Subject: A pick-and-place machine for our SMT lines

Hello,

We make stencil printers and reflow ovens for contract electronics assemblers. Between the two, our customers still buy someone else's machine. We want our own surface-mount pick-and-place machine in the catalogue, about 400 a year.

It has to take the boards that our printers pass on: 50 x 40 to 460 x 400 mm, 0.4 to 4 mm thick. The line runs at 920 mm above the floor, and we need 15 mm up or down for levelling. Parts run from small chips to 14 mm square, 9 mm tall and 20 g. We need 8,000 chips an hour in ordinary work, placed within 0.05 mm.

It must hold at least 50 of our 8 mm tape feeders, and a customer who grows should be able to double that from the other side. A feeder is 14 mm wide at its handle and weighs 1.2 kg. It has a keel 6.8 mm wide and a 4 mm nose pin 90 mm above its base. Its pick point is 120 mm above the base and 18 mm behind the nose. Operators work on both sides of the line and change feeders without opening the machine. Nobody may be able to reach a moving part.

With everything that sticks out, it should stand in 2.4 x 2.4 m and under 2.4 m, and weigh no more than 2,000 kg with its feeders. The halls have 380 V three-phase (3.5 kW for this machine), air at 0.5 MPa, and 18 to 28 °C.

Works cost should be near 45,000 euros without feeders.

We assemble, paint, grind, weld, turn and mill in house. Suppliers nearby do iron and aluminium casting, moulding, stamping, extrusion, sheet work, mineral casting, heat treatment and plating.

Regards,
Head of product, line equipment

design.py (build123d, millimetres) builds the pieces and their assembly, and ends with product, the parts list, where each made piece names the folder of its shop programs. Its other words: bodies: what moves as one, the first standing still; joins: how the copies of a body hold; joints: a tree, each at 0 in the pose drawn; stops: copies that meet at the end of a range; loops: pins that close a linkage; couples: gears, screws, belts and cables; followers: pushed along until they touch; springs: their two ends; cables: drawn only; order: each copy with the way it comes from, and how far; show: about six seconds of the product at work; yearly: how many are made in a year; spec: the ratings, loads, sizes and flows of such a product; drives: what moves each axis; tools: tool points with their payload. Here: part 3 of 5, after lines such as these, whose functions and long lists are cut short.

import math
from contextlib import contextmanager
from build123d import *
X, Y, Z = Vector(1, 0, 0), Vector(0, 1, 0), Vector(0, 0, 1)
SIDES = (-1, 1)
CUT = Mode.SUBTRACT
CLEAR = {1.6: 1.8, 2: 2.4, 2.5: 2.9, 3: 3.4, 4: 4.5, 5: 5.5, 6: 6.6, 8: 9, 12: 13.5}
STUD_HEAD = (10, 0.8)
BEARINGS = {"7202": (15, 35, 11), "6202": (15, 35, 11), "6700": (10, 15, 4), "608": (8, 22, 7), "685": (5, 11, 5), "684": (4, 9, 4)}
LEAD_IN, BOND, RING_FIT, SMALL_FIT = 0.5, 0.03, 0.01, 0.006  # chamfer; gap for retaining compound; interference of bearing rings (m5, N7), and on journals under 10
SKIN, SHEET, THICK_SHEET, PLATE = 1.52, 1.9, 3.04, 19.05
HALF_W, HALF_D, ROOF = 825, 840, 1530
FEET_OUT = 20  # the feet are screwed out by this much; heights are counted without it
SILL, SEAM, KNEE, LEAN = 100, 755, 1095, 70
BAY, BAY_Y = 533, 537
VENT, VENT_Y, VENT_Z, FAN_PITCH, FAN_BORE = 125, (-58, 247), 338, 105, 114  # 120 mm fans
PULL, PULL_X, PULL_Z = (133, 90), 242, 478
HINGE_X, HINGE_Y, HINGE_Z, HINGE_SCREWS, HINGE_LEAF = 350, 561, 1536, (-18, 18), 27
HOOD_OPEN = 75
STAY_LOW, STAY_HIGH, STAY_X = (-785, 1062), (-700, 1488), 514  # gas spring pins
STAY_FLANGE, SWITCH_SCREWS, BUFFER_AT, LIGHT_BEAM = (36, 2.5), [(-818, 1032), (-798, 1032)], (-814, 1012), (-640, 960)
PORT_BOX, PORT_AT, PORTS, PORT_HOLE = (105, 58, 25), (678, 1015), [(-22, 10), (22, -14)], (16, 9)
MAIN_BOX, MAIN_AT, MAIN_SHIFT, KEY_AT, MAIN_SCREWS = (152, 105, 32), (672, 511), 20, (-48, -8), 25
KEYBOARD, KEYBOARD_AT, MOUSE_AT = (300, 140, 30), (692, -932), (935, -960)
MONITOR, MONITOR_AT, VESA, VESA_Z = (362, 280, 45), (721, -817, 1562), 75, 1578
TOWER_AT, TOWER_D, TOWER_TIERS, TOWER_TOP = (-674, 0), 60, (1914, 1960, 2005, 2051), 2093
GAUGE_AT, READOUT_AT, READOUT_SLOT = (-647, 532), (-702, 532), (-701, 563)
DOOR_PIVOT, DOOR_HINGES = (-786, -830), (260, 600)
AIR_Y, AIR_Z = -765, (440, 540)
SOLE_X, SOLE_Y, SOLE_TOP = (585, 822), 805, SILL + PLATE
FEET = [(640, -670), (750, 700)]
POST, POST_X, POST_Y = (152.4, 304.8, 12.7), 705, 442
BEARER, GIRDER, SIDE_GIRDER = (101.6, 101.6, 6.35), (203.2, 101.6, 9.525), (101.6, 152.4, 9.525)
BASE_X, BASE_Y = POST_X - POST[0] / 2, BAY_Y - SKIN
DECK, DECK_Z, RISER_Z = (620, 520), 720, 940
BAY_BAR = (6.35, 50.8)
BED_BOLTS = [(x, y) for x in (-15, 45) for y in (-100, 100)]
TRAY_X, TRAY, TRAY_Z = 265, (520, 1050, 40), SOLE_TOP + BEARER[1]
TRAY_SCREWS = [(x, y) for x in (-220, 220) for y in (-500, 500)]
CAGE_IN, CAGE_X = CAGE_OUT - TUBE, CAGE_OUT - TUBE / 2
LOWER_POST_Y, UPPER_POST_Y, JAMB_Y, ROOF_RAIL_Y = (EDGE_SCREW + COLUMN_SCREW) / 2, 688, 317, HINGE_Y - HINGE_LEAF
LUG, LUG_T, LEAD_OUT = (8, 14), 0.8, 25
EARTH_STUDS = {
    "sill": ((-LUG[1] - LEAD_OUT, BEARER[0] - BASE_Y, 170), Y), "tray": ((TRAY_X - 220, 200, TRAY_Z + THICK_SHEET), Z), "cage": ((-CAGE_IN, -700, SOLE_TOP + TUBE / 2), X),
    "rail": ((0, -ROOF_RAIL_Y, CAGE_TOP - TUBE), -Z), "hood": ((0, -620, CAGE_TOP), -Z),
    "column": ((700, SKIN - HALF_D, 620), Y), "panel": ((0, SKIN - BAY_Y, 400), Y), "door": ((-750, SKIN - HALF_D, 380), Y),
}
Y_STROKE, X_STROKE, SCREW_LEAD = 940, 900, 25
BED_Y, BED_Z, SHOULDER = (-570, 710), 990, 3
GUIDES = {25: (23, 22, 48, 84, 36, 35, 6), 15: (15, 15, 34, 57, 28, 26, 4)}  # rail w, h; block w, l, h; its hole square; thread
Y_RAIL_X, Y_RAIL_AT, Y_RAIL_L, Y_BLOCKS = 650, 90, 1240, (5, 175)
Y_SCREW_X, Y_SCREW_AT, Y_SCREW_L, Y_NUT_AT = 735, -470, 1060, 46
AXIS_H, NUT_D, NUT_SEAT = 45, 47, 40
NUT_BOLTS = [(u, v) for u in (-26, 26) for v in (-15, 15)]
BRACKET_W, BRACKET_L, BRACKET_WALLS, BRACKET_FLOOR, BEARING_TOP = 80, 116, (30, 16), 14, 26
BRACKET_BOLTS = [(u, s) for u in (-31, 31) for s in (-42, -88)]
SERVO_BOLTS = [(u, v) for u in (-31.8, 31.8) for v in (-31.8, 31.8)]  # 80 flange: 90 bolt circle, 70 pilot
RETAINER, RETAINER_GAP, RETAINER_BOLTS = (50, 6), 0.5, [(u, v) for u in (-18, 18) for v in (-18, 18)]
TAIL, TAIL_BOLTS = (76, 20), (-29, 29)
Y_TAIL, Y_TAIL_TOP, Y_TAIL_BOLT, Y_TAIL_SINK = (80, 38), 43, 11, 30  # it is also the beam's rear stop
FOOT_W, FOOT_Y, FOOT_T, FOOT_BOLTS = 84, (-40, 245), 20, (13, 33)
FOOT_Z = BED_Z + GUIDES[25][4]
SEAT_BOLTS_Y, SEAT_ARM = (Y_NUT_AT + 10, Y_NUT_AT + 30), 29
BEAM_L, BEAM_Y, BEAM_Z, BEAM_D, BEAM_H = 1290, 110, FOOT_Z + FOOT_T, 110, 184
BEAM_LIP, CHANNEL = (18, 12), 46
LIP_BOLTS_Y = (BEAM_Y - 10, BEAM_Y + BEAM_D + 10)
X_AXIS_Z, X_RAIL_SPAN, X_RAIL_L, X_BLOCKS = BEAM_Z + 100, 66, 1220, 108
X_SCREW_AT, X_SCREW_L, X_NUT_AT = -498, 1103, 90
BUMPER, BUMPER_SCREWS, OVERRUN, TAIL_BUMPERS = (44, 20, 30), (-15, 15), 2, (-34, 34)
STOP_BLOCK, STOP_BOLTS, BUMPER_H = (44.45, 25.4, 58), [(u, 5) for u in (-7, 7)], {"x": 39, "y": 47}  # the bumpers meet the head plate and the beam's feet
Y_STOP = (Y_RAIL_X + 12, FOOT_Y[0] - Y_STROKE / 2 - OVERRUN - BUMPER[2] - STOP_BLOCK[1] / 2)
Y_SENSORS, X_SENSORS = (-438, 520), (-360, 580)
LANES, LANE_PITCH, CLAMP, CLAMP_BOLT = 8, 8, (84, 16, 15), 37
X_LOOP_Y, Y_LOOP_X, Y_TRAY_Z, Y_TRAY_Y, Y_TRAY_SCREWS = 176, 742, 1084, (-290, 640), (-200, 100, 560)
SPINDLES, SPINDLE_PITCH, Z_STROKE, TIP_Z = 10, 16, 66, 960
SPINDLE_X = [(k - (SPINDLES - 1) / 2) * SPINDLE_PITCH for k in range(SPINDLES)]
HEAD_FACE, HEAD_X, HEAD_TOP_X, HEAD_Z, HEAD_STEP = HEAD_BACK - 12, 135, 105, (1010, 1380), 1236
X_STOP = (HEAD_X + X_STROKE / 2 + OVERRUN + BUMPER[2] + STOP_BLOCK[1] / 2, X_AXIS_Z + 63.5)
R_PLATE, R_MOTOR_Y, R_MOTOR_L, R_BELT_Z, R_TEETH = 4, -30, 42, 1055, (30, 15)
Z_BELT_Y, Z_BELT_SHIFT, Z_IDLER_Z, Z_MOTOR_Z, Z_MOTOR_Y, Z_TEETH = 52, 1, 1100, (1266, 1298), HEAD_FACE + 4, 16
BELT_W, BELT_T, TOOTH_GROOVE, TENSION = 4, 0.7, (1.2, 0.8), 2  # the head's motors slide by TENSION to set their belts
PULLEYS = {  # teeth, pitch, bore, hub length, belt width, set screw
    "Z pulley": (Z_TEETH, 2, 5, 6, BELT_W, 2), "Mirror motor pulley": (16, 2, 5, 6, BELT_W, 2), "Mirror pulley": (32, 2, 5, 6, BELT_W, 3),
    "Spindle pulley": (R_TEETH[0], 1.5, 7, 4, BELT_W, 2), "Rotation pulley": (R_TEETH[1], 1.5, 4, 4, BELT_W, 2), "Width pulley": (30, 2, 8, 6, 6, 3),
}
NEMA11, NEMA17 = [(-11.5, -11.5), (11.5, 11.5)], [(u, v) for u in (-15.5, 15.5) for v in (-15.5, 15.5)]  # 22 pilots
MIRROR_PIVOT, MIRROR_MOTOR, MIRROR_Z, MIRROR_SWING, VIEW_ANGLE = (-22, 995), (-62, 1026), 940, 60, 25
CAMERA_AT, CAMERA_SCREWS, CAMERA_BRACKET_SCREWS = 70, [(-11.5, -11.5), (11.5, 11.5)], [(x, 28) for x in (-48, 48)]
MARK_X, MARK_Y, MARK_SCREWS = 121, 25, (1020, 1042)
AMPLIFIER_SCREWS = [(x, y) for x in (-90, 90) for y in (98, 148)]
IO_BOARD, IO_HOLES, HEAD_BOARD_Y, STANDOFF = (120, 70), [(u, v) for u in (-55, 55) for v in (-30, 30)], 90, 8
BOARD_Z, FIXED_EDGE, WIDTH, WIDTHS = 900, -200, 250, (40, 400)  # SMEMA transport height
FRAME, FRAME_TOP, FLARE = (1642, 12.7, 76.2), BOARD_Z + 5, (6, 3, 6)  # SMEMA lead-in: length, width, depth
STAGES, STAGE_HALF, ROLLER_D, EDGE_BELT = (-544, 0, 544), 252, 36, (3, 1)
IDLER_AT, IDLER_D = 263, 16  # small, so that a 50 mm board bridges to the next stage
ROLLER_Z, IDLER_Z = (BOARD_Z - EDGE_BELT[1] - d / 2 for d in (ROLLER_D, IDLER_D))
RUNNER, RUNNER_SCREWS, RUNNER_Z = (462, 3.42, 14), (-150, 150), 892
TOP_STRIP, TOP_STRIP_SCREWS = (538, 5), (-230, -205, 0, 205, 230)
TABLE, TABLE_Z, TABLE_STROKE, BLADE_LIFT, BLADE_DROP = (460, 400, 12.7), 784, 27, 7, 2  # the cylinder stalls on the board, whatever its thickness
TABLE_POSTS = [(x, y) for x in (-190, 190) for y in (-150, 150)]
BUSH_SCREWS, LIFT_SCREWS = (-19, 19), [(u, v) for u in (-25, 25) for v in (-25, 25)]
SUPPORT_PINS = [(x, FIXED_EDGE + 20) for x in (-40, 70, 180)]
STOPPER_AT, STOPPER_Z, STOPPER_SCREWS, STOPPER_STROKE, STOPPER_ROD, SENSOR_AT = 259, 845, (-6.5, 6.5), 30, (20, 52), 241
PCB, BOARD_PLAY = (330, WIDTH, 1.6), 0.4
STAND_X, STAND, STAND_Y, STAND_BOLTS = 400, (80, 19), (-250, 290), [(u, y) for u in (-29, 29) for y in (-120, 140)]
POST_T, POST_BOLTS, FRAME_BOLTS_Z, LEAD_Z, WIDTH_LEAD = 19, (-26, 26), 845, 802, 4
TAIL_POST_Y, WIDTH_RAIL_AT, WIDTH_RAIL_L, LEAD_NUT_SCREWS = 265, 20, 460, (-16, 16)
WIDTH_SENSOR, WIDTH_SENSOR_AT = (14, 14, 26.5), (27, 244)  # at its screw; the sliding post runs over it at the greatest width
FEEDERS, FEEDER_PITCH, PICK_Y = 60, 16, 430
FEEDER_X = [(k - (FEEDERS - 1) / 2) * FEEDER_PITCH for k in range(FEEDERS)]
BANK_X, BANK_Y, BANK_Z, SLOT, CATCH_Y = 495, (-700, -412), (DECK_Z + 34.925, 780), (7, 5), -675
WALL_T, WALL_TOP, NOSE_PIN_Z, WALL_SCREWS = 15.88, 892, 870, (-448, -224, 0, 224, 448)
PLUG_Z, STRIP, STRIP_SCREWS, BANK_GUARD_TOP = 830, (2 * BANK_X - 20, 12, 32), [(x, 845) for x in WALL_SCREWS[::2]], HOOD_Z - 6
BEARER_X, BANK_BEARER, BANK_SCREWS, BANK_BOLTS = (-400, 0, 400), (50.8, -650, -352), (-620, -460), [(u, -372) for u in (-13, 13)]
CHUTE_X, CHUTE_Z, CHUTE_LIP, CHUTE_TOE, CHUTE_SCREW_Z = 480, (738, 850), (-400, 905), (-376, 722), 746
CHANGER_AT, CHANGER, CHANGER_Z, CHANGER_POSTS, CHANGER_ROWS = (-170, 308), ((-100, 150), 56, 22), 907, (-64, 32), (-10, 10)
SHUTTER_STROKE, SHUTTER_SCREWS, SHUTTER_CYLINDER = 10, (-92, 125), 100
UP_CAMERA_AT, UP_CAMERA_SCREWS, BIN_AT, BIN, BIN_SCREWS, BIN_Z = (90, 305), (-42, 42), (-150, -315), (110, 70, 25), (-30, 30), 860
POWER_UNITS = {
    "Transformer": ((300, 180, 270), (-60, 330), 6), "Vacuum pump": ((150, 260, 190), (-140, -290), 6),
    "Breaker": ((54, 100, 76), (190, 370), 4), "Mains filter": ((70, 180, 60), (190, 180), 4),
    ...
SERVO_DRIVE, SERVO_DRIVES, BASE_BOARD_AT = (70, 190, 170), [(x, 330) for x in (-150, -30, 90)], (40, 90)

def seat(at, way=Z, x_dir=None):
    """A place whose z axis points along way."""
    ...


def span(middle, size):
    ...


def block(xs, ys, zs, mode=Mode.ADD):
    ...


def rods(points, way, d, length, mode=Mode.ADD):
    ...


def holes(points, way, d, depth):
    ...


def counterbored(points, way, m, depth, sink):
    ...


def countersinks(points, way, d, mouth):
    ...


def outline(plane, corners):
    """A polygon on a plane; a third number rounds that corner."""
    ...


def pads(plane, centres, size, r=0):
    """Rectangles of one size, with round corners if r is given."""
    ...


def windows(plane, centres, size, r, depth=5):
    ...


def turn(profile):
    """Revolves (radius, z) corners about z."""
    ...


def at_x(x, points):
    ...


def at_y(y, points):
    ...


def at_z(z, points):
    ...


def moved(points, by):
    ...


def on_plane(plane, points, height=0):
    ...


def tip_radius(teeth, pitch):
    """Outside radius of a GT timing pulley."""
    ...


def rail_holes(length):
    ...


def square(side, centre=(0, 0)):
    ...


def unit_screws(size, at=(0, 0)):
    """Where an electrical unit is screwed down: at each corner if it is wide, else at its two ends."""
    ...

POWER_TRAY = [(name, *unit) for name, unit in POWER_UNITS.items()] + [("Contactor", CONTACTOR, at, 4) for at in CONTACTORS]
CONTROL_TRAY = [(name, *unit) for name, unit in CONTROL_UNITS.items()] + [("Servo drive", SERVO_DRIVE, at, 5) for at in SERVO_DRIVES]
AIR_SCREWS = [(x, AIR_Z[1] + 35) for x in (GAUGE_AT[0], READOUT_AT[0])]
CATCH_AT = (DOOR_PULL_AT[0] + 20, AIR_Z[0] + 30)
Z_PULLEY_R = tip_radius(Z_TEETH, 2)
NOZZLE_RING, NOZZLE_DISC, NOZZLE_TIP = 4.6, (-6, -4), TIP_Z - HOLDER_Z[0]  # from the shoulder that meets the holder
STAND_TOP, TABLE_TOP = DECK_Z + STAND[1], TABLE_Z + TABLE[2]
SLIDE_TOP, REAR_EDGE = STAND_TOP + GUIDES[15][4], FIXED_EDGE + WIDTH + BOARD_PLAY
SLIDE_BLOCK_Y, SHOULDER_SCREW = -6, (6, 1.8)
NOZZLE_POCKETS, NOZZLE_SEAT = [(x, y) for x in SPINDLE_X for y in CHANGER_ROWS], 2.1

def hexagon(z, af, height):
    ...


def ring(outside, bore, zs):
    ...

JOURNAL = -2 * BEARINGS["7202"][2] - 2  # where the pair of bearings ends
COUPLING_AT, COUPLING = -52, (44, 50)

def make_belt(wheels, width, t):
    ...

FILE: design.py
def make_part_camera():
    with BuildPart() as part:
        block(span(0, 29), span(0, 29), (-32, 0))
        turn([(0, 0), (8, 0), (8, 16), (7, 17), (7, 25), (5.5, 25), (5.5, 24), (0, 24)])
        holes(at_z(0, CAMERA_SCREWS), -Z, 2.5, 6)
    return part.part


def make_mark_camera():
    foot = MARK_SCREWS[0] - 8
    with BuildPart() as part:
        block(span(0, 29), span(0, 29), (foot, MARK_SCREWS[1] + 8))
        turn([(0, foot), (10, foot), (10, TIP_Z + 4), (20, TIP_Z + 4), (20, TIP_Z - 14), (17, TIP_Z - 14), (9, TIP_Z), (0, TIP_Z)])
        holes([(0, 14.5, z) for z in MARK_SCREWS], -Y, 4, 9)
    return part.part


def make_up_camera():
    with BuildPart() as part:
        block(span(0, 100), span(0, 50), (0, 6))
        block(span(0, 50), span(0, 50), (6, 135))
        block(span(0, 72), span(0, 72), (135, 172))
        countersinks([(0, 0, 172)], -Z, 30, 64)
        holes([(u, 0, 0) for u in UP_CAMERA_SCREWS], Z, CLEAR[4], 6)
    return part.part


def make_slab(xs, ys, zs, points=(), d=0):
    """Sensors, clamps and other plain bodies, with holes along z."""
    with BuildPart() as part:
        block(xs, ys, zs)
        if points:
            holes(at_z(zs[0], points), Z, d, zs[1] - zs[0])
    return part.part


LANE_AT = [(k - (LANES - 1) / 2) * LANE_PITCH for k in range(LANES)]


def make_cable_clamp():
    with BuildPart() as part:
        block(span(0, CLAMP[0]), span(0, CLAMP[1]), (0, CLAMP[2]))
        holes([(u, -CLAMP[1] / 2, CLAMP[2] / 2) for u in LANE_AT], Y, 7.2, CLAMP[1])
        holes([(s * CLAMP_BOLT, 0, 0) for s in SIDES], Z, CLEAR[4], CLAMP[2])
    return part.part


def make_amplifier():
    with BuildPart() as part:
        block((-100, 100), (90, 156), (HEAD_Z[1] - 55, HEAD_Z[1]))
        extrude(pads(Plane.XZ.offset(-156), [(x, HEAD_Z[1] - 30) for x in SPINDLE_X], (9, 44)), amount=6, mode=CUT)
        holes(at_z(HEAD_Z[1], AMPLIFIER_SCREWS), -Z, 4, 8)
    return part.part


def make_unit(size, m):
    """An electrical unit on two mounting lugs, with a terminal step and cooling slots."""
    w, d, h = size
    with BuildPart() as part:
        block(span(0, w), span(0, d), (0, 3))
        block(span(0, w), span(0, d - 28), (3, h))
        block(span(0, w), (14 - d / 2, 28 - d / 2), (h - 14, h), CUT)
        extrude(pads(Plane.XY.offset(h), [(0, 7 + k * (d - 50) / 6) for k in range(-2, 3)], (w - 12, (d - 50) / 14)), amount=-3, mode=CUT)
        holes(at_z(0, unit_screws(size)), Z, CLEAR[m], 3)
    return part.part


def make_transformer():
    (w, d, h), _, m = POWER_UNITS["Transformer"]
    with BuildPart() as part:
        block(span(0, w), span(0, d), (0, 3))
        block(span(0, w), span(0, 70), (3, h))
        extrude(pads(Plane.XY.offset(55), [(k * w / 3, 0) for k in (-1, 0, 1)], (w / 3 - 6, d - 44), 25), amount=h - 110)
        holes(at_z(0, unit_screws((w, d))), Z, CLEAR[m], 3)
    return part.part


def make_vacuum_pump():
    (w, d, h), _, m = POWER_UNITS["Vacuum pump"]
    with BuildPart() as part:
        block(span(0, w), span(0, d), (0, 3))
        block(span(0, 80), span(0, d - 60), (3, 40))
        rods([(0, 20 - d / 2, 75)], Y, 115, d - 40)
        rods([(0, s * 70, 100) for s in SIDES], Z, 76, h - 100)
        holes(at_z(0, unit_screws((w, d))), Z, CLEAR[m], 3)
    return part.part


def make_lead_screw(end):
    start = FIXED_EDGE - FRAME[1] - POST_T
    seat_y = TAIL_POST_Y + POST_T - BEARINGS["608"][2]
    with BuildPart() as part:
        rods([(0, start - 16, 0)], Y, BEARINGS["608"][0] + SMALL_FIT, end - start + 16)
        rods([(0, start + BEARINGS["608"][2], 0)], Y, 12, seat_y - start - BEARINGS["608"][2])
    return part.part


def make_lead_nut():
    with BuildPart() as part:
        ring(42, 12.1, (0, 5))
        ring(22, 12.1, (-18, 0))
        holes([(u, 0, 0) for u in LEAD_NUT_SCREWS], Z, CLEAR[4], 5)
    return part.part


def make_bush():
    with BuildPart() as part:
        ring(48, 16, (0, 6))
        ring(28, 16, (-31, 0))
        holes([(u, 0, 0) for u in BUSH_SCREWS], Z, CLEAR[4], 6)
    return part.part


def make_table_post():
    with BuildPart() as part:
        turn([(0, 0), (7.97, 0), (7.97, -124), (7, -125), (0, -125)])
        holes([(0, 0, 0)], -Z, 6, 13)
    return part.part


def make_lift_cylinder():
    with BuildPart() as part:
        extrude(pads(Plane.XY, [(0, 0)], (64, 64), 6), amount=56)
        holes([(0, 0, 56)], -Z, 20.1, 50)
        counterbored(at_z(56, LIFT_SCREWS), -Z, 6, 56, 8)
    return part.part


def make_rod(d, zs, m, at=(0, 0)):
    with BuildPart() as part:
        rods([(*at, zs[0])], Z, d, zs[1] - zs[0])
        holes([(*at, zs[1])], -Z, m, 2.5 * m)
    return part.part


def make_small_cylinder(low, high):
    with BuildPart() as part:
        block((-10, 10), (0, 28), (low, high))
        holes([(0, STOPPER_ROD[0], high)], -Z, 6.1, high - low - 4)
        holes([(u, 0, 0) for u in STOPPER_SCREWS], Y, CLEAR[3], 28)
    return part.part


def make_width_sensor():
    w, d, h = WIDTH_SENSOR
    with BuildPart() as part:
        block(span(0, w), span(0, d), (0, 5))
        block(span(0, w), span(-d, d), (0, h))
        holes([(0, 0, 0)], Z, CLEAR[4], 5)
    return part.part


def make_support_pin():
    top = FRAME_TOP - TABLE_STROKE - TABLE_TOP  # level with the blades
    with BuildPart() as part:
        turn([(0, 0), (10, 0), (10, 12), (4, 16), (4, top - 14), (1.5, top - 8), (1.5, top), (0, top)])
    return part.part


FILM_BOX = [(-758, 640, 6), (-892, 635, 12), (-935, 648, 5), (-938, 682, 20), (-922, 746, 60), (-850, 783, 60), (-772, 752, 50)]


def feeder_body(mode):
    nose, (foot, under), top = BANK_Y[1], (BANK_Z[1], BANK_Z[0] - 0.2), BOARD_Z
    latch = [(CATCH_Y + 14, under - 4), (CATCH_Y + 14, under - 2), (CATCH_Y - 3.7, under + 0.9), (CATCH_Y - 3.7, under - 1), (BANK_Y[0] - 1, under - 1)]
    corners = [(nose, foot), (nose, top, 4), (-560, top), (-565, top - 5), (-615, top - 5), (-660, 866), (-824, 850), (-824, 895), (-836, 893, 3), (-836, 843), (-921, 843, 8), (-938, 828, 8), (-938, 772), (-905, 752), (-790, 700), (-752, 632), (-752, 612, 4), (-731, 612, 4), (-712, under - 4), *latch, (BANK_Y[0] - 1, foot)]
    extrude(outline(Plane.YZ, corners), amount=5.5, both=True, mode=mode)


def make_feeder():
    with BuildPart() as part:
        feeder_body(Mode.ADD)
        extrude(outline(Plane.YZ, FILM_BOX), amount=6, both=True, mode=CUT)
        block(span(0, SLOT[0] - 0.2), (BANK_Y[0] + 5, BANK_Y[1] - 5), (BANK_Z[1] - SLOT[1] + 0.3, BANK_Z[1]))  # keel
        rods([(0, BANK_Y[1], NOSE_PIN_Z)], Y, 4, 10)
        block((-2, 2), span(-PICK_Y, 6), (BOARD_Z - 0.6, BOARD_Z), CUT)  # pick window
        windows(Plane.YZ, [(-600, 822)], (190, 40), 10, 6)
    return part.part


def make_film_box():
    with BuildPart() as part:
        extrude(outline(Plane.YZ, FILM_BOX), amount=5, both=True)
    return part.part


def make_feeder_handle():
    corners = [(-625, 880), (-655, 934, 25), (-800, 934, 35), (-834, 897), (-834, 852), (-921, 859, 4), (-930, 846), (-955, 820, 15), (-955, 778, 8), (-940, 762), (-930, 778), (-930, 826), (-916, 838), (-660, 856)]
    with BuildPart() as part:
        extrude(outline(Plane.YZ, corners), amount=7, both=True)
        feeder_body(CUT)
        windows(Plane.YZ, [(-735, 896)], (120, 36), 14, 7)
    return part.part


def snap_in(size, depth, t):
    """The body of a fitting that snaps into an opening of that size in a wall t thick under z = 0."""
    w, h = size[0] - 0.3, size[1] - 0.3
    extrude(pads(Plane.XY, [(0, 0)], (w, h), min(3, h / 8)), amount=-depth)
    for s in SIDES:
        extrude(outline(Plane.XZ, [(s * w / 2, -t - 0.05), (s * (w / 2 + 0.6), -t - 0.05), (s * w / 2, -t - 4)]), amount=h / 5, both=True)


def make_pull(size, rim, depth):
    with BuildPart() as part:
        snap_in((size[0] - 2 * rim, size[1] - 2 * rim), depth, SKIN)
        extrude(pads(Plane.XY, [(0, 0)], size, 1.3 * rim), amount=2)
        extrude(pads(Plane.XY.offset(2), [(0, 0)], (size[0] - 2 * rim - 4, size[1] - 2 * rim - 4), 2), amount=-depth, mode=CUT)
    return part.part


def make_pull_flap():
    with BuildPart() as part:
        extrude(pads(Plane.XY.offset(1), [(0, PULL[1] / 4 - 4)], (PULL[0] - 16, PULL[1] / 2 - 8), 2), amount=-3)
    return part.part


def make_usb_socket():
    with BuildPart() as part:
        snap_in(PORT_HOLE, 18, SKIN)
        extrude(pads(Plane.XY, [(0, 0)], (PORT_HOLE[0] + 4, PORT_HOLE[1] + 3), 1), amount=1.5)
        block((-6.2, 6.2), (-2.5, 2.5), (-8, 1.5), CUT)
    return part.part


def make_round_socket(d, flange, height, mouth):
    """Bezels, jacks and glands with a threaded barrel d across."""
    with BuildPart() as part:
        turn([(0, -30), (d / 2, -30), (d / 2, 0), (flange / 2, 0), (flange / 2, height - 1), (flange / 2 - 1, height), (mouth / 2, height), (mouth / 2, 1), (0, 1)])
    return part.part


def make_cap(d, height):
    with BuildPart() as part:
        turn([(0, 1), (d / 2, 1), (d / 2, height, 1.5), (0, height)])
    return part.part


def make_mushroom():
    with BuildPart() as part:
        turn([(0, 1), (11, 1), (11, 24), (20, 24), (20, 34, 2), (16, 39, 4), (8, 40), (0, 40)])
    return part.part


def make_isolator_knob():
    with BuildPart() as part:
        turn([(0, 8), (31, 8), (31, 26, 2), (26, 26), (26, 14), (0, 14)])
        extrude(pads(Plane.XY.offset(14), [(0, 0)], (14, 50), 6), amount=24)
    return part.part


def make_isolator_plate():
    with BuildPart() as part:
        extrude(pads(Plane.XY, [(0, 0)], (68, 68), 5), amount=8)
        counterbored([(s * MAIN_SCREWS, s * MAIN_SCREWS, 8) for s in SIDES], -Z, 4, 8, 4.2)
    return part.part


def make_isolator():
    with BuildPart() as part:
        block(span(0, 64), span(0, 64), (-65, 0))
        rods([(0, 0, 0)], Z, 8.1, SKIN)
        holes([(s * MAIN_SCREWS, s * MAIN_SCREWS, 0) for s in SIDES], -Z, 4, 10)
    return part.part

def make_fan():
    with BuildPart() as part:
        extrude(pads(Plane.XY, [(0, 0)], (120, 120), 6), amount=-25)
        holes([(0, 0, 0)], -Z, FAN_BORE, 25)
        rods([(0, 0, 0)], -Z, 42, 25)
        with Locations((0, 0, -12.5)), PolarLocations(38, 7):
            Box(41, 22, 2, rotation=(40, 0, 0))
        holes(at_z(0, square(FAN_PITCH)), -Z, 4, 25)
    return part.part


def make_grille():
    with BuildPart() as part:
        extrude(pads(Plane.XY, [(0, 0)], (VENT, VENT), 6), amount=10)
        extrude(pads(Plane.XY, [(0, 9 * k) for k in range(-5, 6)], (92, 5)), amount=10, mode=CUT)
        counterbored(at_z(10, square(FAN_PITCH)), -Z, 4, 10, 5.5)
    return part.part


SCREEN = (MONITOR[0] - 32, MONITOR[1] - 36)


def make_monitor():
    """Its back is z = 0 and its screen looks along +z; VESA 75."""
    w, h, t = MONITOR
    vesa = (0, VESA_Z - MONITOR_AT[2])
    with BuildPart() as part:
        extrude(pads(Plane.XY.offset(12), [(0, 0)], (w, h), 4), amount=t - 12)
        extrude(pads(Plane.XY, [(0, 15)], (260, 130), 8), amount=12)
        extrude(pads(Plane.XY.offset(t), [(0, 0)], SCREEN), amount=-3, mode=CUT)
        extrude(pads(Plane.XY.offset(12), [(10 * k, h / 2 - 18) for k in range(-16, 17) if k != -6], (5, 14)), amount=2, mode=CUT)
        extrude(pads(Plane.XY.offset(12), [(0, -95)], (210, 80), 3), amount=6, mode=CUT)  # sockets
        holes(at_z(0, square(VESA, vesa)), Z, 4, 9)
    return part.part


def make_keyboard():
    w, d, h = KEYBOARD
    with BuildPart() as part:
        extrude(outline(Plane.YZ, [(-d / 2, 0), (d / 2, 0), (d / 2, h, 3), (-d / 2, h - 14, 3)]), amount=w / 2, both=True)
        deck = Plane((0, 0, h - 7), x_dir=X, z_dir=(0, -14, d))
        extrude(pads(deck, [(19 * k, 20 * row) for k in range(-7, 8) for row in (-1.5, -0.5, 0.5, 1.5, 2.5)] + [(0, -50)], (16, 16)), amount=6)
    return part.part


def make_mouse():
    with BuildPart() as part:
        with BuildSketch():
            Ellipse(34, 56)
        with BuildSketch(Plane.XY.offset(20)):
            Ellipse(35, 55)
        with BuildSketch(Plane.XY.offset(34)):
            Ellipse(25, 40)
        with BuildSketch(Plane.XY.offset(39)):
            Ellipse(9, 16)
        loft()
    return part.part


def make_tower_pole():
    r, neck = TOWER_D / 2, 1799
    with BuildPart() as part:
        turn([(7, ROOF - 16), (11, ROOF - 16), (11, ROOF), (22, ROOF), (22, ROOF + 8), (9, ROOF + 14), (9, neck - 30), (13, neck), (r, neck + 22, 8), (r, TOWER_TIERS[0]), (0, TOWER_TIERS[0]), (0, neck), (7, neck)])
    return part.part


def make_tower_tier(k):
    with BuildPart() as part:
        rods([(0, 0, TOWER_TIERS[k])], Z, TOWER_D, TOWER_TIERS[k + 1] - TOWER_TIERS[k])
    return part.part


def make_tower_buzzer():
    with BuildPart() as part:
        turn([(0, TOWER_TIERS[-1]), (TOWER_D / 2, TOWER_TIERS[-1]), (TOWER_D / 2, TOWER_TOP, 4), (0, TOWER_TOP)])
        with Locations((0, 0, TOWER_TOP - 10), (0, 0, TOWER_TOP - 18)), PolarLocations(TOWER_D / 2, 4, 20):
            Box(10, 26, 4, mode=CUT)
    return part.part


def make_air_unit():
    (gx, gz), (rx, rz), front = GAUGE_AT, READOUT_AT, 6 - HALF_D
    with BuildPart() as part:
        block((rx - 22, gx + 27), (AIR_Y - 3, AIR_Y), (gz - 25, AIR_SCREWS[0][1] + 8))
        block((rx - 22, gx + 27), (AIR_Y - 55, AIR_Y), (gz - 25, gz + 25))
        rods([(gx, AIR_Y - 28, gz - 25)], -Z, 46, 120)  # filter bowl
        rods([(gx, AIR_Y - 36, gz + 25)], Z, 34, 8)
        rods([(gx, AIR_Y - 55, gz)], -Y, 52, AIR_Y - 55 - front)
        block(span(rx, 40), (front, AIR_Y - 55), span(rz, 40))
        holes(at_y(AIR_Y, AIR_SCREWS), -Y, CLEAR[4], 3)
    return part.part


def make_gauge_dial():
    with BuildPart() as part:
        rods([(GAUGE_AT[0], 6 - HALF_D, GAUGE_AT[1])], -Y, 42, 2)
    return part.part


def make_door_leaf(moving):
    """Concealed hinge about the z axis."""
    face, post = SKIN - HALF_D - DOOR_PIVOT[1], -CAGE_IN - DOOR_PIVOT[0]
    with BuildPart() as part:
        if moving:
            block((-3, 32), (face, face + 2), (20.2, 44))
            block((-3, 3), (face, 0), (20.2, 32))
            rods([(0, 0, 20.2)], Z, 9, 11.8)
            rods([(0, 0, 5)], Z, 5, 16)
        else:
            block((post, post + 3), (0, 52), (-20, 20))
            block((post, 0), (0, 3), (5, 20))
            rods([(0, 0, 5)], Z, 9, 15)
            holes([(0, 0, 5)], Z, 5.1, 15)
            holes([(post, -20 - LOWER_POST_Y - DOOR_PIVOT[1], s * 12) for s in SIDES], X, CLEAR[4], 3)
    return part.part


def make_hood_leaf(side):
    """Butt hinge about the x axis; the leaf toward -y moves."""
    foot, knuckles = ROOF - HINGE_Z, [(-30, -10.1), (10.1, 30)] if side > 0 else [(-10, 10)]
    with BuildPart() as part:
        block((-30, 30), (side * 7, side * 38), (foot, foot + 4))
        for xs in knuckles:
            rods([(xs[0], 0, 0)], X, 11, xs[1] - xs[0])
            block(xs, (0, side * 8), (foot + 1, foot + 4))
        rods([(-30, 0, 0)], X, 5 if side > 0 else 5.1, 60, Mode.ADD if side > 0 else CUT)
        holes([(u, side * HINGE_LEAF, foot) for u in HINGE_SCREWS], Z, CLEAR[4], 4)
    return part.part


def hood_point(y, z, angle):
    """Where a point of the hood lies when it is opened by that angle."""
    p = Vector(0, y + HINGE_Y, z - HINGE_Z).rotate(Axis.X, -angle)
    return p.Y - HINGE_Y, p.Z + HINGE_Z


STAY_L = math.dist(STAY_LOW, STAY_HIGH)
STAY_STROKE = math.dist(STAY_LOW, hood_point(*STAY_HIGH, HOOD_OPEN)) - STAY_L


def eye(z):
    rods([(-4, 0, z)], X, 16, 8)
    holes([(-4, 0, z)], X, 8, 8)


def make_stay_tube():
    mouth = STAY_L - 60 - STAY_STROKE - 10
    with BuildPart() as part:
        turn([(4.05, mouth), (9, mouth), (9, STAY_L - 28), (3.5, STAY_L - 24), (3.5, STAY_L - 6), (0, STAY_L - 6), (0, STAY_L - 40), (7.5, STAY_L - 40), (7.5, mouth + 10), (4.05, mouth + 10)])
        eye(STAY_L)
    return part.part


def make_stay_rod():
    with BuildPart() as part:
        turn([(0, 6), (3, 6), (3, 12), (4, 12), (4, STAY_L - 60), (7.45, STAY_L - 60), (7.45, STAY_L - 50), (0, STAY_L - 50)])
        eye(0)
    return part.part


def make_hood_switch():
    (front, z), (back, _) = SWITCH_SCREWS
    with BuildPart() as part:
        block((BAY - 20, BAY), (front - 8, back + 8), span(z, 20))
        rods([(BAY - 12, front, z)], -Y, 8, front + HALF_D - SKIN)  # plunger, pressed in by 3 of its 6
        holes(at_x(BAY, SWITCH_SCREWS), -X, CLEAR[4], 20)
    return part.part


def make_hood_buffer():
    y, z = BUFFER_AT
    with BuildPart() as part:
        block((-10, 10), (SKIN - HALF_D, y + 9), span(z, 14))
        holes([(-10, y, z)], X, CLEAR[4], 20)
    return part.part


def make_feeder_strip():
    length, t, height = STRIP
    with BuildPart() as part:
        block(span(0, length), (BANK_Y[1] + WALL_T, BANK_Y[1] + WALL_T + t), (PLUG_Z - 10, PLUG_Z - 10 + height))
        rods([(x, BANK_Y[1], PLUG_Z) for x in FEEDER_X], Y, 7, WALL_T)  # the sockets reach through the wall
        holes(at_y(BANK_Y[1] + WALL_T, STRIP_SCREWS), Y, CLEAR[4], t)
    return part.part


def make_earth_lug():
    d, length = LUG
    with BuildPart() as part:
        ring(d, 4.3, (0, LUG_T))
        block((3, 7), (-2, 2), (0, LUG_T))
        block((6, length), (-2.2, 2.2), (0, 4.4))
    return part.part


def make_door_catch():
    (x, z), face = CATCH_AT, SKIN - HALF_D
    with BuildPart() as part:
        block((x - 8, x + 20), (AIR_Y - 4, AIR_Y), span(z, 16))
        block((x + 8, x + 20), (face, AIR_Y), span(z, 16))
        holes([(x, AIR_Y, z)], -Y, CLEAR[4], 4)
    return part.part


def make_bumper():
    with BuildPart() as part:
        extrude(pads(Plane.XY, [(0, 0)], BUMPER, 2), amount=BUMPER[2])
        counterbored([(u, 0, BUMPER[2]) for u in BUMPER_SCREWS], -Z, 4, BUMPER[2], BUMPER[2] - 10)
    return part.part


PULLEY_R = {name: tip_radius(*sizes[:2]) for name, sizes in PULLEYS.items()}
R_WHEELS = [(0, R_MOTOR_Y, PULLEY_R["Rotation pulley"]), *((s * SPINDLE_PITCH / 2, 0, PULLEY_R["Spindle pulley"]) for s in (1, -1))]
MIRROR_WHEELS = [(*MIRROR_PIVOT, PULLEY_R["Mirror pulley"]), (*MIRROR_MOTOR, PULLEY_R["Mirror motor pulley"])]
WIDTH_WHEELS = [(s * STAND_X, 0, PULLEY_R["Width pulley"]) for s in SIDES]
EDGE_WHEELS = [(-STAGE_HALF, 0, ROLLER_D / 2), (IDLER_AT, ROLLER_Z - IDLER_Z, IDLER_D / 2)]


def make_z_belt(row):
    return make_belt([(0, Z_IDLER_Z, Z_PULLEY_R), (0, Z_MOTOR_Z[row], Z_PULLEY_R)], BELT_W, BELT_T)


def make_width_motor():
    face = TAIL_POST_Y + POST_T
    with BuildPart() as part:
        extrude(pads(Plane.XZ.offset(-face), [(0, 0)], (42, 42), 3), amount=-48)
        rods([(0, face, 0)], -Y, 22, 2)
        holes(at_y(face, NEMA17), Y, 3, 5)
        holes([(0, face - 2, 0)], Y, 8.1, 43)
    return part.part


def make_gland():
    with BuildPart() as part:
        hexagon(0, 27, 6)
        turn([(7.5, -16), (11, -16), (11, 6), (13, 6), (13, 20), (10, 24), (7.5, 24)])
        holes([(0, 0, 0)], Z, 15, 6)
    return part.part


def make_grommet():
    with BuildPart() as part:
        turn([(10.5, 2), (14.5, 2), (14.5, 0), (12.4, 0), (12.4, -SKIN - 0.05), (13, -SKIN - 0.05), (12.2, -8), (11.2, -8), (11.2, 0)])
    return part.part


# Putting it together: put() notes each copy's place, its body and its step in the order of assembly
# Screws and set screws on gantry, head and conveyor go in with thread-locker, which is not listed as a join

HOME, HALF_TURN = Location(), Rot(0, 0, 180)
PLACES, BODIES, STEPS, SETTING = {}, {"frame": []}, [[]], [(Pos(0, 0, FEET_OUT), "frame")]
JOINS, JOINTS, COUPLES, LOOPS, DRIVES, FOLLOWERS, SPRINGS, STOPS, TOOLS = ([] for _ in range(9))


@contextmanager
def on(body=None, at=HOME):
    """What is put within belongs to that body, and is placed from there."""
    SETTING.append((SETTING[-1][0] * at, body or SETTING[-1][1]))
    yield
    SETTING.pop()


def spot(point):
    return [round(v, 4) for v in (SETTING[-1][0] * Pos(point)).position]


def heading(way):
    return [round(a - b, 6) + 0.0 for a, b in zip((SETTING[-1][0] * Pos(way)).position, SETTING[-1][0].position)]


@contextmanager
def group(name, come=Z, travel=300, **how):
    """What is put within is built aside, and goes in as one."""
    STEPS.append([])
    yield
    steps = STEPS.pop()
    STEPS[-1] += [{"group": name, "steps": steps}, {"put": ["@" + name], **(how or {"from": heading(come), "travel": travel})}]


def put(parts, *places, come=Z, travel=200, join=None, to=(), **how):
    """parts: a piece, or the pieces of one bought unit with their bodies. Gives the copies' names, a single one by itself."""
    names = []
    for place in places or [HOME]:
        for piece, body in (parts if isinstance(parts, dict) else {parts: None}).items():
            PLACES.setdefault(piece, []).append(SETTING[-1][0] * place)
            names.append(f"{piece}-{len(PLACES[piece])}")
            BODIES.setdefault(body or SETTING[-1][1], []).append(names[-1])
    JOINS.extend([name, other, join] for name in names for other in ([to] if isinstance(to, str) else to))
    STEPS[-1].append({"put": names, **(how or {"from": heading(come), "travel": travel})})
    return names[0] if len(names) == 1 else names


def screws(size, points, way, kind="Screw"):
    """Screws whose heads bear at the points and look along way."""
    return put(f"{kind} {size}", *(seat(p, way) for p in points), come=way, travel=float(size.partition("x")[2]) + 3)


def cover_screws(points, way, size="M4x8"):
    return screws(size, points, way, "Button screw")


def fit(piece, points, way, **how):
    """Nuts, studs and other fittings that come along their own axis."""
    return put(piece, *(seat(p, way) for p in points), come=way, travel=40, **how)


def clinch(m, points, way, sheet):
    fit(f"Clinch nut M{m}", points, way, join="press", to=sheet)


def build_earth(name, sheet):
    foot, way = EARTH_STUDS[name]
    fit("Weld stud M4x10", [Vector(foot) + way * STUD_HEAD[1]], way, join="weld", to=sheet)
    for piece, rise in (("Earth lug", 0), ("Nut M4", LUG_T)):
        fit(piece, [Vector(foot) + way * (STUD_HEAD[1] + rise)], way)


def bearing(name, place, come, turning, pressed_in=None, outer=None):
    """Both rings in one step; the inner one belongs to the turning body."""
    rings = put({f"Bearing {name} outer": outer, f"Bearing {name} inner": turning}, place, come=come, travel=45)
    if pressed_in:
        JOINS.append([rings[0], pressed_in, "press"])
    return rings[1]


def build_pulley(piece, body, at, way, key):
    """Slides onto its shaft along way; its set screw looks along key."""
    _, _, bore, hub, _, m = PULLEYS[piece]
    length = {2: 2.5, 3: 5}[m]
    with on(body):
        pulley = put(piece, seat(at, way, key), come=way, travel=40)
        screws(f"M{m}x{length}", [Vector(at) - way * (hub + 1) / 2 + key * (bore / 2 + length)], key, "Set screw")
    return pulley


def joint(name, kind, parent, at, axis, travel=None, **more):
    """A joint that moves the body of its own name."""
    JOINTS.append({"name": name, "type": kind, "on": parent, "moves": name, "at": spot(at), "axis": heading(axis), **({"range": list(travel)} if travel else {}), **more})


def drive(name, motor, rated, peak, speed):
    DRIVES.append({"joint": name, "by": motor[:2], "rated": rated, "peak": peak, "speed": speed})


def belted(follows, leader, wheels, belt, **more):
    COUPLES.append({"follows": follows, "drive": leader, "between": wheels, "belt": belt, **more})


def build_base():
    soles = [put("Sole", Pos(0, 0, SILL + PLATE / 2) * flip) for flip in (Rot(0, 180, 0), HOME)]
    posts = {(a, b): put("Post", Pos(a * POST_X, b * POST_Y, SOLE_TOP) * Rot(0, 0, 90 - 90 * a), join="weld", to=soles[a > 0]) for a in SIDES for b in SIDES}
    girders, bars = [], []
    for a in SIDES:
        put("Side girder", Pos(a * POST_X, 0, DECK_Z - PLATE - SIDE_GIRDER[1] / 2), come=X * a, join="weld", to=[posts[a, b] for b in SIDES])
    for b, turned in zip(SIDES, (HOME, HALF_TURN)):
        with on(at=turned):
            ends = [posts[a, b] for a in SIDES]
            sill = put("Sill", Pos(0, BEARER[0] / 2 - BASE_Y, SOLE_TOP + BEARER[1] / 2), come=-Y, join="weld", to=ends)
            girders.append(put("Cross girder", Pos(0, GIRDER[0] / 2 - BASE_Y, DECK_Z - PLATE - GIRDER[1] / 2), come=-Y, join="weld", to=ends))
            bars.append((turned, [sill, girders[-1]]))
    put("Deck", Pos(0, 0, DECK_Z), travel=300, join="weld", to=girders)
    for turned, tubes in bars:
        with on(at=turned):
            put("Bay bar", *(Pos(s * (BAY + SKIN + BAY_BAR[0] / 2), -BASE_Y, 0) for s in SIDES), come=-Y, join="weld", to=tubes)
    for (a, b), post in posts.items():
        put("Post cap", Pos(a * POST_X, b * POST_Y, RISER_Z) * Rot(0, 0, 90 - 90 * a), join="weld", to=post)
    for a in SIDES:
        fit("Weld nut M30", [(a * x, y, SOLE_TOP) for x, y in FEET], Z, join="weld", to=soles[a > 0])
    build_earth("sill", bars[0][1][0])
    for k, (x, y) in enumerate((a * x, y) for a in SIDES for x, y in FEET):
        with group(f"foot {k + 1}", -Z, 80):
            put("Foot", Pos(x, y, -FEET_OUT))
            put("Lock nut M30", Pos(x, y, SILL - 15))


def build_trays():
    for side, name, units in ((-1, "Power tray", POWER_TRAY), (1, "Control tray", CONTROL_TRAY)):
        place = Pos(side * TRAY_X, 0, TRAY_Z)
        with on(at=place):
            with group(name.lower(), path=[[0, 0, 12], [0, -1200, 0]]):
                sheet = put(name)
                if side > 0:
                    with on(at=place.inverse()):
                        build_earth("tray", sheet)
                for piece, size, at, m in units:
                    clinch(m, at_z(0, unit_screws(size, at)), -Z, sheet)
                    put(piece, Pos(*at, THICK_SHEET))
                    screws(f"M{m}x10", at_z(THICK_SHEET + 3, unit_screws(size, at)), Z)
                if side > 0:
                    build_board("IO board", Plane.XY.offset(THICK_SHEET), BASE_BOARD_AT, IO_HOLES)
            for s in SIDES:
                put("Screw M6x10", *(Pos(x, y, THICK_SHEET) for x, y in TRAY_SCREWS if y * s > 0), path=[[0, 0, 20], [0, s * 400, 0]])


def build_board(piece, plane, at, posts):
    fit("Board spacer", on_plane(plane, moved(posts, at)), plane.z_dir)
    put(piece, plane.location * Pos(*at, STANDOFF), come=plane.z_dir, travel=60)
    put("Screw M3x14", *(seat(p, plane.z_dir) for p in on_plane(plane, moved(posts, at), STANDOFF + 1.6)), come=plane.z_dir, travel=60)


def build_pin_table():
    cylinder = put({"Lift cylinder": None, "Lift rod": "table"}, Pos(0, 0, DECK_Z))
    screws("M6x60", at_z(DECK_Z + 48, LIFT_SCREWS), Z)
    fit("Ball bush", at_z(DECK_Z, TABLE_POSTS), Z)
    screws("M4x16", [(x + u, y, DECK_Z + 6) for x, y in TABLE_POSTS for u in BUSH_SCREWS], Z)
    with on("table"):
        with group("pin table"):
            table = put("Pin table", Pos(0, 0, TABLE_Z))
            put("Table post", *(Pos(x, y, TABLE_Z) for x, y in TABLE_POSTS), come=-Z)
            screws("M6x20", at_z(TABLE_TOP, TABLE_POSTS), Z, "Flat screw")
        screws("M6x20", [(0, 0, TABLE_TOP)], Z, "Flat screw")
    joint("table", "slide", "frame", (0, 0, DECK_Z + 30), Z, (0, TABLE_STROKE))
    drive("table", cylinder, 940, 1330, 90)
    return table


def build_width_stand(side):
    """The right lead screw is the stepper's own shaft; a belt takes the left one along."""
    name, near, far = ("left width screw", "right width screw")[side > 0], FIXED_EDGE - FRAME[1] - POST_T, TAIL_POST_Y + POST_T
    kind = ("Idle lead", "Motor lead")[side > 0]
    with group(name + " stand"):
        put("Conveyor stand", Pos(0, 0, DECK_Z))
        put({"Width rail": None}, Pos(0, WIDTH_RAIL_AT, STAND_TOP))
        screws("M4x16", [(0, WIDTH_RAIL_AT + v, STAND_TOP + 9) for v in rail_holes(WIDTH_RAIL_L)], Z)
        with on("width", Pos(0, REAR_EDGE, 0)):
            put("Guide block 15", Pos(0, SLIDE_BLOCK_Y, STAND_TOP), come=Y, travel=260)
            put("Sliding post")
            screws("M4x16", at_z(SLIDE_TOP + 10, square(GUIDES[15][5], (0, SLIDE_BLOCK_Y))), Z)
            nut = fit(kind + " nut", [(0, FRAME[1] + POST_T, LEAD_Z)], Y)
            screws("M4x16", [(u, FRAME[1] + POST_T + 5, LEAD_Z) for u in LEAD_NUT_SCREWS], Y)
        fixed, tail = put("Fixed post", Pos(0, near, 0)), put("Tail post", Pos(0, far, 0) * HALF_TURN)
        screws("M6x25", [(u, y, DECK_Z + 7) for u in POST_BOLTS for y in (near + POST_T / 2, far - POST_T / 2)], -Z)
        rings = [bearing("608", seat((0, near, LEAD_Z), Y), -Y, name, fixed)]
        if side > 0:
            motor = put({"Width motor": None, "Motor lead screw": name}, Pos(0, 0, LEAD_Z), come=Y, travel=560)
            screws("M3x22", at_y(TAIL_POST_Y, moved(NEMA17, (0, LEAD_Z))), -Y)
            lead = motor[1]
            drive("width", motor, 300, 340, 30)
            put("Width sensor", Pos(*WIDTH_SENSOR_AT, STAND_TOP))
            cover_screws(at_z(STAND_TOP + 5, [WIDTH_SENSOR_AT]), Z, "M4x12")
        else:
            lead = put({"Idle lead screw": name}, Pos(0, 0, LEAD_Z), come=Y, travel=560)
            rings.append(bearing("608", seat((0, far, LEAD_Z), -Y), Y, name, tail))
        pulley = build_pulley("Width pulley", name, (0, near - 6, LEAD_Z), -Y, Z)
        JOINS.extend([r, lead, "press"] for r in rings)
    screws("M8x35", at_z(STAND_TOP, STAND_BOLTS), Z)
    joint(name, "hinge", "frame", (0, near + 3, LEAD_Z), Y)
    COUPLES.append({"follows": name, "drive": "width", "ratio": -360 / WIDTH_LEAD, "between": [lead, nut], "unit": True})
    return pulley


def build_frame(which, body, table):
    with group(which + " conveyor frame", path=[[0, 0, 10], [-1700, 0, 0]]):
        put("Conveyor frame")
        for stage, x in zip(("entry", "work", "exit"), STAGES):
            roller, idler = f"{which} {stage} belt", f"{which} {stage} idler"
            with on(at=Pos(x, 0, 0)):
                motor = put({"Belt motor": None, "Belt motor shaft": roller}, seat((-STAGE_HALF, -FRAME[1], ROLLER_Z), Y, -X), come=-Y, travel=40)
                screws("M3x16", at_y(0, moved(NEMA17, (-STAGE_HALF, ROLLER_Z))), Y, "Flat screw")
                with on(roller):
                    driven = fit("Drive roller", [(-STAGE_HALF, 0.3, ROLLER_Z)], Y)
                    screws("M3x5", [(-STAGE_HALF, 8, ROLLER_Z + 7.5)], Z, "Set screw")
                wheel = fit({"Belt idler": idler, "Belt idler hub": None}, [(IDLER_AT, 0.3, IDLER_Z)], Y)[0]
                screws("M5x16", [(IDLER_AT, 6, IDLER_Z)], Y)
                put("Belt runner", come=Y)
                belt = put("Edge belt", seat((0, 0.4, ROLLER_Z), Y), in_place="wound")
                if x:
                    cover_screws([(u, RUNNER[1], RUNNER_Z) for u in RUNNER_SCREWS], Y, "M4x12")
                else:
                    blade = put({"Clamp blade": which + " blade"}, come=Y)
                    fit("Shoulder screw", [(u, RUNNER[1], RUNNER_Z) for u in RUNNER_SCREWS], Y)
                    joint(which + " blade", "slide", body, (0, RUNNER[1], RUNNER_Z), Z, (0, BLADE_LIFT))
                    FOLLOWERS.append({"joint": which + " blade", "between": [blade, table], "toward": -1})
                put("Top strip", Pos(0, 0, FRAME_TOP))
                cover_screws([(u, -FRAME[1] / 2, FRAME_TOP + SHEET) for u in TOP_STRIP_SCREWS], Z, "M3x8")
                joint(roller, "hinge", body, (-STAGE_HALF, -20, ROLLER_Z), Y)
                joint(idler, "hinge", body, (IDLER_AT, 2, IDLER_Z), Y)
                belted(idler, roller, [wheel, driven], belt)
                drive(roller, motor, 0.45, 0.5, 1550)
                if which == "front":
                    stopper = put({"Stopper cylinder": None, "Stopper rod": stage + " stopper"}, Pos(STOPPER_AT, 0, STOPPER_Z), come=Y)
                    screws("M3x35", [(STOPPER_AT + u, 28, STOPPER_Z) for u in STOPPER_SCREWS], Y)
                    put("Board sensor", seat((SENSOR_AT, 0, STOPPER_Z), Y), come=Y)
                    screws("M3x30", [(SENSOR_AT, 22, STOPPER_Z)], Y)
                    joint(stage + " stopper", "slide", body, (STOPPER_AT, STOPPER_ROD[0], STOPPER_Z), Z, (0, STOPPER_STROKE))
                    drive(stage + " stopper", stopper, 50, 73, 100)
    screws("M6x30", [(s * STAND_X + u, -FRAME[1] - POST_T, FRAME_BOLTS_Z) for s in SIDES for u in POST_BOLTS], -Y)


def build_conveyor():
    table = build_pin_table()
    joint("width", "slide", "frame", (STAND_X, REAR_EDGE, STAND_TOP + 10), Y, (WIDTHS[0] - WIDTH, WIDTHS[1] - WIDTH))
    for side in SIDES:
        with on(at=Pos(side * STAND_X, 0, 0)):
            build_width_stand(side)
    put("Width belt", seat((0, FIXED_EDGE - FRAME[1] - POST_T - 6, LEAD_Z), -Y), in_place="wound")
    return table


def build_frames(table):
    """They reach over the cover frame's rails, and slide in through its mouth."""
    with on(at=Pos(0, FIXED_EDGE, 0)):
        build_frame("front", "frame", table)
    with on("width", Pos(0, REAR_EDGE, 0) * HALF_TURN):
        build_frame("rear", "width", table)
    with on("table"):
        fit("Support pin", at_z(TABLE_TOP, SUPPORT_PINS), Z, join="magnet", to=table)
    at = (STOPPER_AT - 3.3 - PCB[0] / 2, (FIXED_EDGE + REAR_EDGE) / 2, BOARD_Z)
    put({"Circuit board": "board"}, Pos(at), come=-X, travel=1100)
    joint("board", "slide", "frame", at, X, (0, 2 * STAGES[-1]), loose=True)


def build_nozzle(piece, place, come=-Z):
    with group(f"{piece.lower()} {len(PLACES.get(piece, ())) + 1}", come, 20):
        body = put(piece, place)
        if piece == "Fine nozzle":
            put("Ceramic tip", place, come=-Z, travel=10, join="glue", to=body)
        return put("O ring", place * Pos(0, 0, NOZZLE_RING), in_place="opened")


def build_stations():
    plates = []
    for k, turned in enumerate((HOME, HALF_TURN)):
        with on(at=turned):
            with group(f"feeder base {k + 1}"):
                plates.append(put("Feeder plate"))
                put("Feeder wall", come=Y)
                screws("M6x30", [(x, BANK_Y[1] + WALL_T, BANK_Z[0] + 10) for x in WALL_SCREWS], Y)
                put("Feeder strip", come=Y, travel=40)
                screws("M4x20", at_y(BANK_Y[1] + WALL_T + STRIP[1], STRIP_SCREWS), Y)
                put("Feeder bearer", *(Pos(x, 0, DECK_Z) for x in BEARER_X), come=-Z)
                screws("M8x30", [(x, y, DECK_Z + 15) for x in BEARER_X for y in BANK_SCREWS], -Z)
            screws("M8x50", [(x + u, y, BANK_Z[0]) for x in BEARER_X for u, y in BANK_BOLTS], Z)
            put("Tape chute", come=Y, travel=80)
            cover_screws([(x, BANK_BEARER[2] + SKIN, CHUTE_SCREW_Z) for x in BEARER_X], Y)
    with on(at=Pos(*CHANGER_AT, CHANGER_Z)):
        fit("Long pillar", [(x, 0, DECK_Z - CHANGER_Z) for x in CHANGER_POSTS], Z)
        with group("nozzle rack"):
            put("Nozzle rack")
            lying = Location(Plane((SHUTTER_CYLINDER, 0, -CHANGER[2]), x_dir=-Y, z_dir=X))
            cylinder = put({"Small cylinder": None, "Small rod": "shutter"}, lying, come=-Z)
            screws("M3x35", [(SHUTTER_CYLINDER, y, -CHANGER[2] - 28) for y in STOPPER_SCREWS], -Z)
        screws("M6x25", [(x, 0, -10) for x in CHANGER_POSTS], Z)
        for x in SPINDLE_X:  # the other row takes the nozzles that are in the head
            build_nozzle("Fine nozzle" if x < 0 else "Wide nozzle", Pos(x, CHANGER_ROWS[1], -NOZZLE_SEAT - NOZZLE_DISC[0]), Z)
        with on("shutter"):
            put("Shutter", path=[[SHUTTER_STROKE, 0, 0], [0, 0, 60]])
            cover_screws([(SHUTTER_CYLINDER + STOPPER_ROD[1] + SKIN, 0, -CHANGER[2] - STOPPER_ROD[0])], X, "M3x8")
        fit("Shoulder screw", [(x, 0, 0) for x in SHUTTER_SCREWS], Z)
        joint("shutter", "slide", "frame", (SHUTTER_CYLINDER, 0, -CHANGER[2] - STOPPER_ROD[0]), X, (0, SHUTTER_STROKE))
        drive("shutter", cylinder, 50, 73, 100)
    put("Fixed camera", Pos(*UP_CAMERA_AT, DECK_Z))
    screws("M4x16", [(UP_CAMERA_AT[0] + u, UP_CAMERA_AT[1], DECK_Z + 6) for u in UP_CAMERA_SCREWS], Z)
    fit("Short pillar", [(BIN_AT[0] + u, BIN_AT[1], DECK_Z) for u in BIN_SCREWS], Z)
    put("Reject bin", Pos(*BIN_AT, BIN_Z))
    screws("M6x10", [(BIN_AT[0] + u, BIN_AT[1], BIN_Z + SKIN) for u in BIN_SCREWS], Z)
    return plates[0]


def build_bumpers(points, way):
    fit("Bumper", points, way)
    put("Screw M4x20", *(seat(Vector(p) + X * u + way * 10, way) for p in points for u in BUMPER_SCREWS), come=way, travel=45)


def build_stop(axis, at, up, way):
    """A block that stands along up, with a bumper that looks along way."""
    with on(at=seat(at, up, way.cross(up))):
        with group(f"stop {len(PLACES.get('Stop block', ())) + 1}", Z, 60):
            put("Stop block")
            build_bumpers([(0, STOP_BLOCK[1] / 2, BUMPER_H[axis])], Y)
        screws("M8x70", at_z(STOP_BLOCK[2], STOP_BOLTS), Z)


def build_screw_drive(name, axis, carried, length, nut_at, seat_piece, seat_place, spin):
    """Bracket, bearings, ball screw, coupling and servo in the drive's own frame."""
    with group(name + " drive", Y):
        put("Motor bracket")
        rings = [bearing("7202", Pos(0, 0, JOURNAL + k * BEARINGS["7202"][2]), Z, name) for k in range(2)]
        put("Bearing retainer", Pos(0, 0, RETAINER_GAP))
        screws("M4x16", at_z(RETAINER_GAP + RETAINER[1], RETAINER_BOLTS), Z)
        with group(name + " with nut", Z, 90):
            lead = put({f"{axis} ball screw": name})
            with on(carried, Pos(0, 0, nut_at)):
                nut = put(f"{axis} ball nut", Rot(0, 0, spin), travel=length)
                put(seat_piece, seat_place, travel=length)
                with on(at=Rot(0, 0, spin)):
                    screws("M6x25", at_z(-12, NUT_BOLTS), -Z)
        with on(name):
            put("Bearing lock nut", Pos(0, 0, JOURNAL - 8), come=-Z, travel=100)
            coupling = put("Coupling", Pos(0, 0, COUPLING_AT), come=-Z, travel=80, join="clamp", to=lead)
        motor = put({f"{axis} servo": None, f"{axis} servo shaft": name}, Pos(0, 0, -BRACKET_L), come=-Z, travel=50)
        screws("M6x16", at_z(-BRACKET_L - 8, SERVO_BOLTS), -Z)
        rings.append(bearing("6202", Pos(0, 0, length + 4), Z, name))
        with group(name + " tail", Z, 50):
            put("Y tail block" if axis == "Y" else "Tail block", Pos(0, 0, length))
            if axis == "Y":
                build_bumpers([(0, v, length) for v in TAIL_BUMPERS], -Z)
        JOINS.extend([[coupling, motor[1], "clamp"], *([r, lead, "press"] for r in rings)])
    screws("M6x25", at_y(BRACKET_FLOOR - AXIS_H, BRACKET_BOLTS), Y)
    if axis == "Y":
        screws("M8x70", [(u, Y_TAIL_TOP - Y_TAIL_SINK, length + Y_TAIL_BOLT) for u in TAIL_BOLTS], Y)
    else:
        screws("M6x60", [(u, BEARING_TOP - 21, length + TAIL[1] / 2) for u in TAIL_BOLTS], Y)
    joint(name, "hinge", SETTING[-1][1], (0, 0, JOURNAL / 2), Z)
    COUPLES.append({"follows": name, "drive": carried, "ratio": -360 / SCREW_LEAD, "between": [lead, nut], "unit": True})
    return motor


def build_limits(sensors, way):
    fit("Limit sensor", sensors, way)
    cover_screws([Vector(p) + way * 5 for p in sensors], way, "M4x12")

def build_gantry():
    joint("y", "slide", "frame", (Y_RAIL_X, Y_BLOCKS[0], BED_Z + 12), Y, span(0, Y_STROKE))
    joint("x", "slide", "y", (X_BLOCKS, BEAM_Y - 8, X_AXIS_Z + X_RAIL_SPAN), X, span(0, X_STROKE))
    for side, word in zip(SIDES, ("left", "right")):
        rail = side * Y_RAIL_X
        put(word.capitalize() + " bed")
        screws("M12x40", [(side * (POST_X + u), s * POST_Y + v, BED_Z - 25) for s in SIDES for u, v in BED_BOLTS], Z)
        put("Y rail", Pos(rail, Y_RAIL_AT, BED_Z))
        screws("M6x25", [(rail, Y_RAIL_AT + v, BED_Z + 14) for v in rail_holes(Y_RAIL_L)], Z)
        with on("y"):
            for y in Y_BLOCKS:
                put("Guide block 25", Pos(rail, y, BED_Z), come=Y, travel=780)
            put("Beam foot", Pos(rail, 0, FOOT_Z))
            screws("M6x20", [p for y in Y_BLOCKS for p in at_z(BEAM_Z - 7, square(GUIDES[25][5], (rail, y)))], Z)
        build_stop("y", (side * Y_STOP[0], Y_STOP[1], BED_Z), Z, Y)
        build_limits([(side * Y_SCREW_X, y, BED_Z) for y in Y_SENSORS], Z)
        with on(at=Location(Plane((side * Y_SCREW_X, Y_SCREW_AT, BED_Z + AXIS_H), x_dir=-X, z_dir=Y))):
            motor = build_screw_drive(word + " y screw", "Y", "y", Y_SCREW_L, Y_NUT_AT - Y_SCREW_AT, "Y nut seat", Pos(0, 0, NUT_SEAT / 2) * Rot(0, 90 + 90 * side, 0), 90)
        with on("y"):
            screws("M6x45", [(rail + side * u, y, BEAM_Z + SEAT_ARM) for u in FOOT_BOLTS for y in SEAT_BOLTS_Y], Z)
    drive("y", motor, 1440, 4300, 1500)  # both servos drive it in step, with 3.18 N m each on a lead of 25; only the right one is named
    with on("y"):
        with group("beam"):
            put("Beam", Pos(0, BEAM_Y, BEAM_Z))
            for z in span(X_AXIS_Z, 2 * X_RAIL_SPAN):
                with on(at=Location(Plane((0, BEAM_Y, z), x_dir=-Z, z_dir=-Y))):
                    put("X rail")
                    screws("M4x20", [(0, v, 9) for v in rail_holes(X_RAIL_L)], Z)
                    for y in span(0, 2 * X_BLOCKS):
                        put({"Guide block 15": "x"}, Pos(0, y, 0), come=Y, travel=800)
        screws("M6x25", [(s * (Y_RAIL_X - u), y, BEAM_Z + BEAM_LIP[1]) for s in SIDES for u in FOOT_BOLTS for y in LIP_BOLTS_Y], Z)
        for s in SIDES:
            build_stop("x", (s * X_STOP[0], BEAM_Y, X_STOP[1]), -Y, X * -s)
        build_limits([(x, BEAM_Y + AXIS_H, X_AXIS_Z) for x in X_SENSORS], -Y)
        with on(at=Location(Plane((X_SCREW_AT, BEAM_Y, X_AXIS_Z), x_dir=Z, z_dir=X))):
            drive("x", build_screw_drive("x screw", "X", "x", X_SCREW_L, X_NUT_AT - X_SCREW_AT, "X nut seat", HOME, 0), 540, 1620, 1500)
        build_clamp((0, X_LOOP_Y, BEAM_Z + BEAM_H), Y)


def build_clamp(at, along):
    put("Cable clamp", seat(at, Z, along))
    screws("M4x20", [Vector(at) + along * (s * CLAMP_BOLT) + Z * CLAMP[2] for s in SIDES], Z)
